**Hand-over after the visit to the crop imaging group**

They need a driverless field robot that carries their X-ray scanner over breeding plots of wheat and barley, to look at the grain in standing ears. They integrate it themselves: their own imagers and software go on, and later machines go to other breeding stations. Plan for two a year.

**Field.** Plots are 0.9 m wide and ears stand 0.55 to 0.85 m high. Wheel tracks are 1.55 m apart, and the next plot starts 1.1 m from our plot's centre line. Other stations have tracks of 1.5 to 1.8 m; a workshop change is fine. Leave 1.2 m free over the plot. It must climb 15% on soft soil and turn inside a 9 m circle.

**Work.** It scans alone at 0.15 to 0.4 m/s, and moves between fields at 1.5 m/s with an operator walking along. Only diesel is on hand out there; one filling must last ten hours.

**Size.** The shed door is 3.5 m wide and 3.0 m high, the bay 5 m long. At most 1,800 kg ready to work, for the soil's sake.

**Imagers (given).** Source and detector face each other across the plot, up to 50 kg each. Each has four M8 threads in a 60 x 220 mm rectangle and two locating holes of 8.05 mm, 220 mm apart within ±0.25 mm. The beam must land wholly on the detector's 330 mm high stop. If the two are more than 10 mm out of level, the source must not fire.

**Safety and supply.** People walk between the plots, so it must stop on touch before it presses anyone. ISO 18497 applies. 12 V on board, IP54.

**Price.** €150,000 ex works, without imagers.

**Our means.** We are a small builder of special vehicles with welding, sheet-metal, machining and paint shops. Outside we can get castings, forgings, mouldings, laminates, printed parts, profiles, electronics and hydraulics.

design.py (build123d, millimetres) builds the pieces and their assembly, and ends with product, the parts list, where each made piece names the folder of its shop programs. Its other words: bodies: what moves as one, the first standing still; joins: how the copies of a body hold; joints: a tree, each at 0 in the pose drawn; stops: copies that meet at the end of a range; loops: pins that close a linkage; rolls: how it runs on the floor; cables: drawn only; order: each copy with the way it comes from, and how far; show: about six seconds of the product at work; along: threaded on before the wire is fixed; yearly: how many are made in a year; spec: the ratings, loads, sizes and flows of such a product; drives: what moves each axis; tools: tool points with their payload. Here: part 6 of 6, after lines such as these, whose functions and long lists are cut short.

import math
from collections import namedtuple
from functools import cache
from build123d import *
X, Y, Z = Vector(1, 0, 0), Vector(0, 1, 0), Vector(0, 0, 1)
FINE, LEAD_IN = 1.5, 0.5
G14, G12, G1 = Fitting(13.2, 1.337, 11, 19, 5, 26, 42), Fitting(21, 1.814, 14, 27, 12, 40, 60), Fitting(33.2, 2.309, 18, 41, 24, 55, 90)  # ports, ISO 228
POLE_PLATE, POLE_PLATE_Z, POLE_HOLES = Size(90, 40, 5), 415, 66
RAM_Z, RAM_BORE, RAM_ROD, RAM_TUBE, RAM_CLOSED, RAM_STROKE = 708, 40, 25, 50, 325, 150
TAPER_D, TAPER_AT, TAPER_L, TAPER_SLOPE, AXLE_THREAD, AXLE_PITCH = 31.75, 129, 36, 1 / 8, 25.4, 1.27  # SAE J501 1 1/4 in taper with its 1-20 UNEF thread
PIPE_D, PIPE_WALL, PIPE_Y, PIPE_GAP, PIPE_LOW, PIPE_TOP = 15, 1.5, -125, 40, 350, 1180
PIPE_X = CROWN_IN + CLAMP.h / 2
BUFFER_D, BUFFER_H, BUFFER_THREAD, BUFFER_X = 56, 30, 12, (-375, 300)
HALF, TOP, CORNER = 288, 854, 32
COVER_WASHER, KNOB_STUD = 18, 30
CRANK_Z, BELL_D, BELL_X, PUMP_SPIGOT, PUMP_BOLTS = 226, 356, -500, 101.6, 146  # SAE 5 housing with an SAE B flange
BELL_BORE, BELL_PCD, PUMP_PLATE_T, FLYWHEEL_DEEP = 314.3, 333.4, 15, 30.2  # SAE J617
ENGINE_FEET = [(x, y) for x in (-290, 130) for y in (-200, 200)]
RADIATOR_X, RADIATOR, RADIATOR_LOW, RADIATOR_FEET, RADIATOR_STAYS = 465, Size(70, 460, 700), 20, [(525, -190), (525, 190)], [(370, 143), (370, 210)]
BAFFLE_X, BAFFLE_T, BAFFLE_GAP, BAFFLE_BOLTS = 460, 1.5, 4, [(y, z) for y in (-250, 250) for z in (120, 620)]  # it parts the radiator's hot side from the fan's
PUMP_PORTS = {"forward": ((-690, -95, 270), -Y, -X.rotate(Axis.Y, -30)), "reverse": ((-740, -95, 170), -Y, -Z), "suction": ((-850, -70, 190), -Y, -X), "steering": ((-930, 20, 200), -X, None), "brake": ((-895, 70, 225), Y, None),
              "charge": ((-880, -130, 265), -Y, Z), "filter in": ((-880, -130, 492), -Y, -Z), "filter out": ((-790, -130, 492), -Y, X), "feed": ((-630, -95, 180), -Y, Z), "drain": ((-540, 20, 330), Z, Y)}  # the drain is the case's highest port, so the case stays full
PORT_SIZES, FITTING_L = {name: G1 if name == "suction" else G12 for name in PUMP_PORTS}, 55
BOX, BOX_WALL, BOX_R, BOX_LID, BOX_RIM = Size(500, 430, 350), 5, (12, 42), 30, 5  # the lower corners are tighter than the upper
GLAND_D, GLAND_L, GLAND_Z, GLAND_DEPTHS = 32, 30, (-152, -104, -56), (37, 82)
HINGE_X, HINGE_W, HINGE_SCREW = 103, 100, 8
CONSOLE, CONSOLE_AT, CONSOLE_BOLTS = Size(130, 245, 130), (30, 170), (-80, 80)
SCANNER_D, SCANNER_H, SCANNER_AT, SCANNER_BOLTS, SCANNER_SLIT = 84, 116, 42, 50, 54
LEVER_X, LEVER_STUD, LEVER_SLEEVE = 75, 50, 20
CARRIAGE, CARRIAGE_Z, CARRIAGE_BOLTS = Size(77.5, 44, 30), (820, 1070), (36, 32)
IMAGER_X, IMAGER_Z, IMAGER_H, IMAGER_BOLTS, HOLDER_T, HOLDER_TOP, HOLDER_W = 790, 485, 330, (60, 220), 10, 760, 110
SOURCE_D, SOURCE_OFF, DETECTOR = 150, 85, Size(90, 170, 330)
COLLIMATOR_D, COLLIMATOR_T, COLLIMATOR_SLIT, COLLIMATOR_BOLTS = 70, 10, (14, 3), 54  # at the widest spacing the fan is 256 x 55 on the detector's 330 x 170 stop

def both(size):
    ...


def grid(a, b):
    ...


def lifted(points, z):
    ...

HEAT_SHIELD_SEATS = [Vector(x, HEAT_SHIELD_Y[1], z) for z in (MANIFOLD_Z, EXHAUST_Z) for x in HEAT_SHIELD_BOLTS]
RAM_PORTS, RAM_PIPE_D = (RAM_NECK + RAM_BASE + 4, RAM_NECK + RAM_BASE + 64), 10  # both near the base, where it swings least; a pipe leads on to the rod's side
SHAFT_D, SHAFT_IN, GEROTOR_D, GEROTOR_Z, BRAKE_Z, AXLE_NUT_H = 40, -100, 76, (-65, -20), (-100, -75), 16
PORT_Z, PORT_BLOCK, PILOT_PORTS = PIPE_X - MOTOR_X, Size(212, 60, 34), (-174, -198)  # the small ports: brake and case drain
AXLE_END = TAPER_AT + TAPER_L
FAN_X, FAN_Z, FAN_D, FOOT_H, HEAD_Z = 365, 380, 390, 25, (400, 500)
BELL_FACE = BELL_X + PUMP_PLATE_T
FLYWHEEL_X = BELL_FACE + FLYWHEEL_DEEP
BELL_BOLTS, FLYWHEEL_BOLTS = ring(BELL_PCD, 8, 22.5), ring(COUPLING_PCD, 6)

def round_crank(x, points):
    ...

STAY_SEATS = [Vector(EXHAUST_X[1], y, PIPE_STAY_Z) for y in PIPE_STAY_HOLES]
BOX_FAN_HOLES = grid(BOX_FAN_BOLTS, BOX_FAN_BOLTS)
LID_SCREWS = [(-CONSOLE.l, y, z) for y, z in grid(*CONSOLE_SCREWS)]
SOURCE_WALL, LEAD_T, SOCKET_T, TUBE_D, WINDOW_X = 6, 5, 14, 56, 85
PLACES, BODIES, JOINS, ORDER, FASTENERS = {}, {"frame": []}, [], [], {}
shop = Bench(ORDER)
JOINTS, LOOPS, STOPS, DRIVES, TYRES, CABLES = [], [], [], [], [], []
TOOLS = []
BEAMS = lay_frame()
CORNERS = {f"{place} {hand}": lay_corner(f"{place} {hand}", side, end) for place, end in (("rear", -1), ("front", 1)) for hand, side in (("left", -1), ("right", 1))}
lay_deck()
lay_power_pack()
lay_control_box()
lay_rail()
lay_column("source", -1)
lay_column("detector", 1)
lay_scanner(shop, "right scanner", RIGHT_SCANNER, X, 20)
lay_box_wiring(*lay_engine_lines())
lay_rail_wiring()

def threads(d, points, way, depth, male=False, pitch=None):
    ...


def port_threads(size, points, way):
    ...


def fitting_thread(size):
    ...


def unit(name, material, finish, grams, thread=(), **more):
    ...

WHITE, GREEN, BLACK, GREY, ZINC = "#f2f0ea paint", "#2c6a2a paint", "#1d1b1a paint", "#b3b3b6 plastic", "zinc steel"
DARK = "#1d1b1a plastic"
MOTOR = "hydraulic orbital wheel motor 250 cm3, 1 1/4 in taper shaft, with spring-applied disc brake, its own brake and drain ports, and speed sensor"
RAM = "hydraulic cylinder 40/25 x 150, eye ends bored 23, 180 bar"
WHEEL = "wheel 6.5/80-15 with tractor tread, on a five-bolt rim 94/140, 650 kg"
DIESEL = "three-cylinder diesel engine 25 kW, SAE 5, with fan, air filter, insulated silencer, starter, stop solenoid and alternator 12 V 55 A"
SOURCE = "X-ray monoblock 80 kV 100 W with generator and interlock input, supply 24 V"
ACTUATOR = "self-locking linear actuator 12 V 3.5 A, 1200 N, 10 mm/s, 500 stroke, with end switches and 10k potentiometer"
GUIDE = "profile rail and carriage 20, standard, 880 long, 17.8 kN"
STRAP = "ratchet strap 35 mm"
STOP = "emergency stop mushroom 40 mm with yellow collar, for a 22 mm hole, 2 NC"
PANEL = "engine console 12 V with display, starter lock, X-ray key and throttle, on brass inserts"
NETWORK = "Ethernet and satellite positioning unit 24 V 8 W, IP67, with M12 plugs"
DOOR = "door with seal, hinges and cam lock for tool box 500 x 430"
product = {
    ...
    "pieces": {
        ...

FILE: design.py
        "Steering cylinder": unit(RAM, "steel", BLACK, 2300, port_threads(G14, [(x, -RAM_TUBE / 2 - 10, 0) for x in RAM_PORTS], Y)),
        "Steering cylinder rod": unit(RAM, "steel, hard chromed", "chrome", 1470),
        "Eye bush": unit("wrapped plain bush 20 x 23 x 20, steel with PTFE liner", "steel", "brass", 15),
        "Steering elbow": unit("hydraulic swivel elbow G1/4 with ferrule", "steel", ZINC, 120, fitting_thread(G14)),
        "Brake fitting": unit("hydraulic hose fitting G1/4 with ferrule", "steel", ZINC, 45, fitting_thread(G14)),
        "Pipe union": unit("45 degree union 15L with long tail, cutting ring to DN10 hose, with ferrule, 250 bar", "steel", ZINC, 190),
        "Wheel motor": unit(MOTOR, "cast iron", BLACK, 16500, [t for way in (1, -1) for t in port_threads(G14, [(-y, way * PORT_BLOCK.w / 2, PORT_Z) for y in PILOT_PORTS], -Y * way)]),
        "Wheel motor shaft": unit(MOTOR, "steel", "ground steel", 3500, threads(AXLE_THREAD, [(0, 0, AXLE_END - 1)], Z, AXLE_NUT_H + 6, True, AXLE_PITCH)),
        "Axle nut": unit("self-locking axle nut 1-20 UNEF", "steel", ZINC, 80, threads(AXLE_THREAD, [(0, 0, 0)], Z, AXLE_NUT_H, pitch=AXLE_PITCH)),
        "Nose edge": unit("safety bumper edge 66 x 150, 380 long, 105 of overtravel, self-adhesive V foot, 8.2k end resistor", "PU foam in an EPDM skin", "black rubber", 600),
        "Contact edge": unit("safety bumper edge 66 x 150, 300 long, 105 of overtravel, self-adhesive, 8.2k end resistor", "PU foam in an EPDM skin", "black rubber", 400),
        "Fairing spacer": unit("spacer sleeve 12 x 6.4 x 40", "aluminium", "aluminium", 9),
        "Rim": unit(WHEEL, "steel", WHITE, 8500),
        "Tyre": unit(WHEEL, "rubber NR", "#3b3226 rubber", 12000),
        "Pipe clamp": unit("twin pipe clamp for 15 mm pipes, 40 apart, with cover plate", "PP", "#8a7a6c plastic", 70),
        "Hose clamp": unit("twin pipe clamp DIN 3015-3 for 12 mm hoses, 20 apart, with cover plate", "PP", DARK, 40),
        "Radio": unit("radio stop receiver 12 V 3 W with hold-to-run channel and flat aerial, IP67", "ASA", "white plastic", 700),
        "Cable tie": unit("cable tie 7.6 x 550", "PA6", DARK, 7, flexible=True),
        **{piece: unit(f"cable tie 7.6 x {length}, weatherproof", "PA6", "white plastic", round(length / 80), flexible=True) for piece, length in (("Hose tie", 200), ("Cylinder tie", 250), ("Mast tie", 370), ("Stub tie", 550), ("Beam tie", 750), ("Trunk tie", 750))},
        "Fuel tank": unit("diesel tank 50 l, rotationally moulded, half full", "HDPE", "#26221c plastic", 26000),
        "Tank strap": unit(STRAP, "polyester webbing", DARK, 120, flexible=True),
        "Strap ratchet": unit(STRAP, "polyester webbing", "#f0601a plastic", 650),
        "Valve bank": unit("valve bank 12 V, CAN: four proportional sections with load-holding and port relief valves, four-way flow divider with bypass, brake valve that vents without current, hand pump for towing, input module, and a plug distributor with eight separate pairs", "steel", BLACK, 32000),
        "Battery": unit("lead-acid battery 12 V 74 Ah with isolator and 80 A terminal fuse", "PP", DARK, 18000),
        "Filler breather": unit("tank filler with breather and dipstick", "PA6", DARK, 250),
        "Return filter": unit("tank-top return filter, 60 l/min", "aluminium", "aluminium", 1300),
        "Suction strainer": unit("tank-top suction strainer G1, 40 l/min", "aluminium", "aluminium", 600),
        "Hatch gasket": unit("gasket for a tank's clean-out cover 308, nbr", "rubber", "black rubber", 30),
        "Tank gasket": unit("flange gasket for a tank fitting, nbr", "rubber", "black rubber", 4),
        "Drain plug": unit("weld-in boss with magnetic drain plug G1/2", "mild steel", ZINC, 90),
        "Network unit": unit(NETWORK, "aluminium", "#c4c4c8 paint", 1400, threads(6, [(x, 0, 0) for x in both(POLE_HOLES)], Y, 14)),
        "Network plugs": unit(NETWORK, "PA6", "#2aa6dc plastic", 120),
        "Padding": unit("foam padding wrap, self-adhesive", "foam", "#f4efe4 plastic", 150),
        "Collar": unit("foam bumper strip, self-adhesive", "foam", DARK, 40),
        "Safety scanner": unit("safety laser scanner 24 V 4 W, 275 degrees", "PC", DARK, 700, threads(5, [(0, y, -SCANNER_H / 2 - 2) for y in both(SCANNER_BOLTS)], Z, 12)),
        "Rubber mount": unit("fail-safe bell mount M10, 150 kg, captive to 5 g, holes 86 apart", "steel and rubber", "black rubber", 380, threads(10, [(0, 0, BUFFER_H)], -Z, BUFFER_THREAD)),
        "Engine": unit(DIESEL, "cast iron", "#2a2a2a paint", 215000, threads(12, lifted(ENGINE_FEET, 0), Z, FOOT_H) + threads(10, round_crank(BELL_FACE, BELL_BOLTS), X, 20)
                       + threads(8, round_crank(FLYWHEEL_X, FLYWHEEL_BOLTS), X, 16) + threads(6, HEAT_SHIELD_SEATS[:2], -Y, 14)),
        "Flywheel coupling": unit("torsional flywheel coupling SAE 6.5 in, splined hub 13 teeth 16/32, 240 N m", "PA6 and steel", DARK, 750),
        "Pump plate": unit("pump mounting plate SAE 5 to SAE B", "aluminium", BLACK, 3900, threads(12, [(BELL_X, y, CRANK_Z) for y in both(PUMP_BOLTS)], X, PUMP_PLATE_T + 3)),
        "Fan": unit(DIESEL, "PA6", DARK, 900),
        "Air filter": unit(DIESEL, "PP", DARK, 2500),
        "Silencer": unit(DIESEL, "steel", "blackened steel", 8000, threads(6, HEAT_SHIELD_SEATS[2:], -Y, 14)),
        "Alternator": unit(DIESEL, "aluminium", "aluminium", 4500),
        "Starter": unit(DIESEL, "steel", BLACK, 4500),
        "Radiator": unit("water radiator and oil cooler with cowl, filled", "aluminium", BLACK, 24000, [t for side in (1, -1) for t in threads(6, [(x, side * HALF, z) for x, z in RADIATOR_STAYS], -Y * side, 16)]
                         + threads(6, [(BAFFLE_X, *p) for p in BAFFLE_BOLTS], -X, 12)),
        "Engine controller": unit("engine controller 12 V, CAN, with run input", "aluminium", "#2e2a20 paint", 1500),
        "Pump": unit("variable piston pump 28 cm3, SAE B, spring-centred, with charge pump, steering pump and filter", "cast iron", BLACK, 42000,
                     [t for name, (at, way, _) in PUMP_PORTS.items() for t in port_threads(PORT_SIZES[name], [at], -way)] + threads(8, STAY_SEATS[:2], -Z, 14)),
        "Hose fitting": unit("hydraulic hose fitting G1/2", "steel", ZINC, 150, fitting_thread(G12)),
        "Hose elbow": unit("hydraulic swivel elbow G1/2 with ferrule", "steel", ZINC, 330, fitting_thread(G12)),
        "Suction elbow": unit("hydraulic swivel elbow G1 with ferrule", "steel", ZINC, 850, fitting_thread(G1)),
        "Band clamp": unit("band clamp for 49 mm exhaust sockets, with bolt M8", "zinc steel", ZINC, 120),
        "Exhaust clamp": unit("sleeve clamp for 45 mm exhaust pipes", "stainless steel 304", "blackened steel", 300),
        "Lagging": unit("exhaust lagging tape, glass fibre, 550 C", "glass fibre cloth", "#2a2622 plastic", 120, flexible=True),
        "Grommet": unit("open grommet for a 20 mm hole in a 4 mm wall", "rubber", "black rubber", 3),
        "Tube plug": unit("ribbed plug for 40 mm tube", "LDPE", "#f2f0ea plastic", 4, flexible=True),
        "Cover washer": unit("large washer ISO7093 M6, 18 x 1.6, zinc steel", "zinc steel", ZINC, 3),
        "Bonded washer": unit("bonded sealing washer 4.3 x 14 x 2, stainless with an epdm face", "stainless steel 304", "chrome", 1),
        "Sealing washer": unit("sealing washer 9.5 x 18 x 1.5, epdm", "rubber", "black rubber", 1),
        "Washer": {"bought": "ISO7089 M6"},
        "Junction box": unit("junction box with terminals and M12 sockets, IP67", "PC", "#c4c4c8 plastic", 700),
        "Spark arrestor": unit("spark arrestor with heat shield, lug and slit clamp socket, for 45 mm pipe", "stainless steel 304", "#5a5048 paint", 1200),
        "Stop collar": unit(STOP, "PA6", "#f0b000 plastic", 40, threads(22, [(0, 0, 0)], -Z, 30, True, FINE)),
        "Stop button": unit(STOP, "PA6", "#d82410 plastic", 15),
        "Panel nut": unit("panel nut M22 x 1.5", "PA6", DARK, 4, threads(22, [(0, 0, 0)], Z, 6, pitch=FINE)),
        "Latch": unit("toggle latch 160, with adjustable ring bail", "stainless steel 304", "chrome", 160),
        "Keeper": unit("catch plate for toggle latch", "stainless steel 304", DARK, 15),
        "Cover knob": unit("star knob 36 with stud M6 x 30", "PA6", DARK, 20, threads(6, [(0, 0, 0)], -Z, KNOB_STUD, True)),
        "Control box": unit("tool box 500 x 430 x 350", "PP", "#221e1a plastic", 4300),  # its holes are drilled at fitting
        "Box sleeve": unit("spacer sleeve 12 x 8.4 x 5", "stainless steel 304", "chrome", 2),
        "Box fan": unit("filter fan 24 V 4 W, 120 mm, IP54", "PA6", DARK, 350, threads(5, lifted(BOX_FAN_HOLES, 0), Z, 14)),
        "Box vent": unit("outlet filter 120 mm, IP54", "PA6", DARK, 90, threads(5, lifted(BOX_FAN_HOLES, 0), Z, 14)),
        "Gland nut": unit("gland locknut M32 x 1.5, brass", "brass", "chrome", 10, threads(GLAND_D, [(0, 0, 0)], Z, 4, pitch=FINE)),
        "Terminal strip": unit("terminal strip, 24 ways, with Ethernet coupler", "PA6", "#c4c4c8 plastic", 200),
        "Box door": unit(DOOR, "PP", "#221e1a plastic", 1400, threads(5, [(x, BOX_WALL - BOX.w / 2, HINGE_SCREW) for x in both(2 * HINGE_X)], Y, 14)),
        "Lock barrel": unit(DOOR, "zinc", "chrome", 11),
        "Cable gland": unit("cable gland M32 x 1.5 with multi-hole insert, IP68", "PA6", DARK, 35, threads(GLAND_D, [(0, 0, 0)], -Z, 11, True, FINE)),
        "Console": unit(PANEL, "PA6", "#2a2622 plastic", 1800, threads(6, [(0, y, 0) for y in CONSOLE_BOLTS], -X, 12) + threads(4, LID_SCREWS, X, 14)),
        "Console display": unit(PANEL, "PC", "#b9b6ae plastic", 150),
        "Console key": unit(PANEL, "zinc", "chrome", 60),
        "Console switch": unit(PANEL, "zinc", "chrome", 60),
        "Computer": unit("fanless industrial computer 24 V 45 W", "aluminium", "aluminium", 2200),
        "Controller": unit("mobile machine controller 12 V, CAN, with inertial sensor", "aluminium", BLACK, 900),
        "Converter": unit("DC converter 12 V to 24 V 240 W", "aluminium", "aluminium", 600),
        "Safety relay": unit("two-channel safety controller 12 V with six 8.2k edge inputs, four speed inputs, contactors 30 A, relay outputs and a lamp output with current monitor", "PC", "#ecd820 plastic", 900),
        "Fuse block": unit("blade fuse block, eight ways with minus bar, 80 A", "PA6", DARK, 200),
        "Board spacer": unit("spacer sleeve 6 x 3.2 x 10", "PA6", "white plastic", 1),
        "Camera head": unit("stereo 3D camera 24 V 12 W, IP67", "aluminium", BLACK, 1800),
        "Stop station": unit("emergency stop station, 2 NC", "PC", "white plastic", 220),
        "Station button": unit("emergency stop station, 2 NC", "PA6", "#d82410 plastic", 15),
        "Warning lamp": unit("signal lamp 12 V 3 W, yellow, with stud M8", "PC", "#f4e020 plastic", 90, threads(8, [(0, 0, 0)], -Z, 12, True)),
        "Ball rail": unit(GUIDE, "bearing steel", "ground steel", 1950),
        "Carriage": unit(GUIDE, "bearing steel", "ground steel", 300, threads(5, lifted(grid(*CARRIAGE_BOLTS), CARRIAGE.h), -Z, 8)),
        "Clamp lever": unit("adjustable clamping lever 78 with stud M8 x 50", "zinc and steel", BLACK, 125, threads(8, [(0, 0, 0)], -Z, LEVER_STUD, True)),
        "Lever sleeve": unit("spacer sleeve 20 x 8.4 x 30", "aluminium", "aluminium", 21),
        "Barrier emitter": unit("emitter of a safety laser barrier 24 V 1 W, IP67", "PC", "#ecd820 plastic", 40),
        "Barrier receiver": unit("receiver of a safety laser barrier 24 V 1 W, IP67", "PC", "#ecd820 plastic", 40),
        "Cable holder": unit("cable tie block for profile, slot 8", "PA6", DARK, 5),
        "Lift actuator": unit(ACTUATOR, "aluminium and zinc", "aluminium", 1120),
        "Lift rod": unit(ACTUATOR, "stainless steel", "chrome", 760),
        "Lift bracket": unit("fork bracket for linear actuator, 6 mm pin", "steel", ZINC, 75),
        "Source housing": unit(SOURCE, "aluminium", "aluminium", 7500, threads(8, [(x, -SOURCE_OFF, z) for x, z in grid(*IMAGER_BOLTS)], Y, 14) + threads(5, [(WINDOW_X, y, 0) for y in both(COLLIMATOR_BOLTS)], -X, 10)),
        "Source shield": unit(SOURCE, "lead", "#55585c paint", 7000),
        "Source socket": unit(SOURCE, "HDPE", "white plastic", 1300),
        "Source tube": unit(SOURCE, "glass", "clear", 700),
        "Source bellows": unit(SOURCE, "rubber NBR", "black rubber", 90),
        "Detector": unit("X-ray line detector 24 V 20 W with lead beam stop", "aluminium", "aluminium", 14000, threads(8, [(x, 0, z) for x, z in grid(*IMAGER_BOLTS)], Y, 14)),
    },
    "bodies": BODIES,
    "joins": JOINS,
    "joints": JOINTS,
    "loops": LOOPS,
    "stops": STOPS,
    "drives": DRIVES,
    "tools": TOOLS,
    "rolls": {"along": Y, "wheels": TYRES},
    # Rails: 12 V from the battery (74 Ah, fused at its post; two leads of 16 mm2) and the alternator (55 A; 10 mm2) to the fuse block: 45 A in all. The converter (22 A at most)
    #   and the safety relay (18 A) each have a 10 mm lead of 2 x 4 mm2 on a 30 A fuse. 24 V from the converter (240 W), for computer, box fan, network unit, camera, five
    #   scanners, barrier and imagers: 215 W. 5 V from the driver board for the lifts' potentiometers, and from the valve bank's input module for the angle boards. The starter
    #   has its own pair of 10 mm leads; a strap earths the frame. Other leads have several cores and carry their own return.
    # Oil: a closed loop of 48 l/min at up to 180 bar for the drives, 12 l/min at 140 bar for the steering. Charge and steering pump draw 24 l/min through a DN25 hose, at
    #   0.8 m/s; the pump's case oil leaves by its top and goes through the cooler to the tank.
    # Wheel motors: the flow divider, by two DN10 hoses and two steel pipes each; the pump's stroke sets speed and direction. Each motor also has a brake hose and a drain hose.
    #   The brake valve passes charge pressure to the spring-applied brakes while its solenoid has current, and else vents them to the tank; a hand pump lifts them for towing.
    # Steering cylinders: a valve section each, by two 12 mm hoses. Angle boards (PWM): the valve bank's input module, by a 3 mm lead each.
    # The controller stays alive and only commands: valve bank, driver board, computer and console by CAN leads, the pump's stroke by a lead to the safety relay.
    # The safety relay switches: the valve bank's solenoids with the brake valve (10 A, 10 mm lead), the pump's two stroke solenoids (a 5 mm lead each; without current it centres), the
    #   engine controller's run input (6 mm lead), the driver board with both lifts (6 mm lead), and the X-ray source's 24 V and its lamp (8 mm lead to the terminal strip).
    # It is tripped by: stop button, stop station and radio stop, which open all of these and so stop the diesel; and by the five scanners and six contact edges, which leave
    #   only the engine idling, until it is reset at the console. Each edge has an 8.2k input and a pair of cores of its own: the dividers' (3 mm leads) pass through the distributor
    #   on the valve bank into an 8 mm lead of eight pairs; the imagers' go by the imagers' leads, the trunk and an 8 mm lead from the terminal strip, with the rail's scanners and stop.
    # Speed: the wheel speed sensors (3 mm leads) take the other four pairs. Without an operator the relay allows forward travel only, and trips above 0.42 m/s; reverse and the
    #   1.7 m/s of transfer need the hold-to-run button on the radio's handset.
    # X-rays need in addition: the console's key (5 mm lead to the relay), current in the warning lamp (4 mm lead), and the laser barrier, whose receiver closes the source's
    #   interlock input (4 mm lead) only while source and detector stand level. The barrier's emitter is fed from the detector.
    # The 16 mm trunk joins the terminal strip to the junction box on the rail. Lift actuators (3.5 A each, 10 A stalled) and their potentiometers: the driver board's two bridges
    #   (35 A transistors, a shunt that stops the lift at 4.5 A, and a 5 A fuse each) and analogue inputs, then a 6 mm lead each.
    # X-ray source (100 W), detector (20 W) and camera (12 W): data from the computer, by leads of 8 and 10 mm.
    # Engine controller: the console's 22 mm loom; the engine turns its own fan. Network unit: the computer, by an 8 mm Ethernet lead. Box fan: the converter, by a 4 mm lead.
    "cables": CABLES,
    "order": ORDER,
    "show": [{"move": {"source height": 250, "detector height": 250}, "seconds": 1.2},
             {"move": {"source spacing": -250, "detector spacing": -250}, "seconds": 0.8},
             {"move": {"roll": 1000}, "seconds": 2, "steady": True},
             {"move": {f"{corner} steering": 30 if "front" in corner else -30 for corner in CORNERS}, "seconds": 1},
             {"move": {f"{corner} steering": 0 for corner in CORNERS}, "seconds": 0.8},
             {"move": {"source height": 0, "detector height": 0}, "seconds": 0.8}],
    "spec": {"grams": 1350000, "volts": 12, "ip": 54,
             "loads": [{"joint": "rear right steering", "newton_metres": 1060}, {"joint": "rear right drive", "newton_metres": 600}, {"on": "Imager holder-1", "newtons": 500, "way": -Z}],
             "flows": [{"of": "hydraulic oil", "bar": 180, "bore": 10, **{end: CORNERS["rear right"].at((PIPE_X, PIPE_Y + PIPE_GAP / 2, z)) for end, z in (("in", PIPE_TOP - 5), ("out", PIPE_LOW + 30))}}]},
}
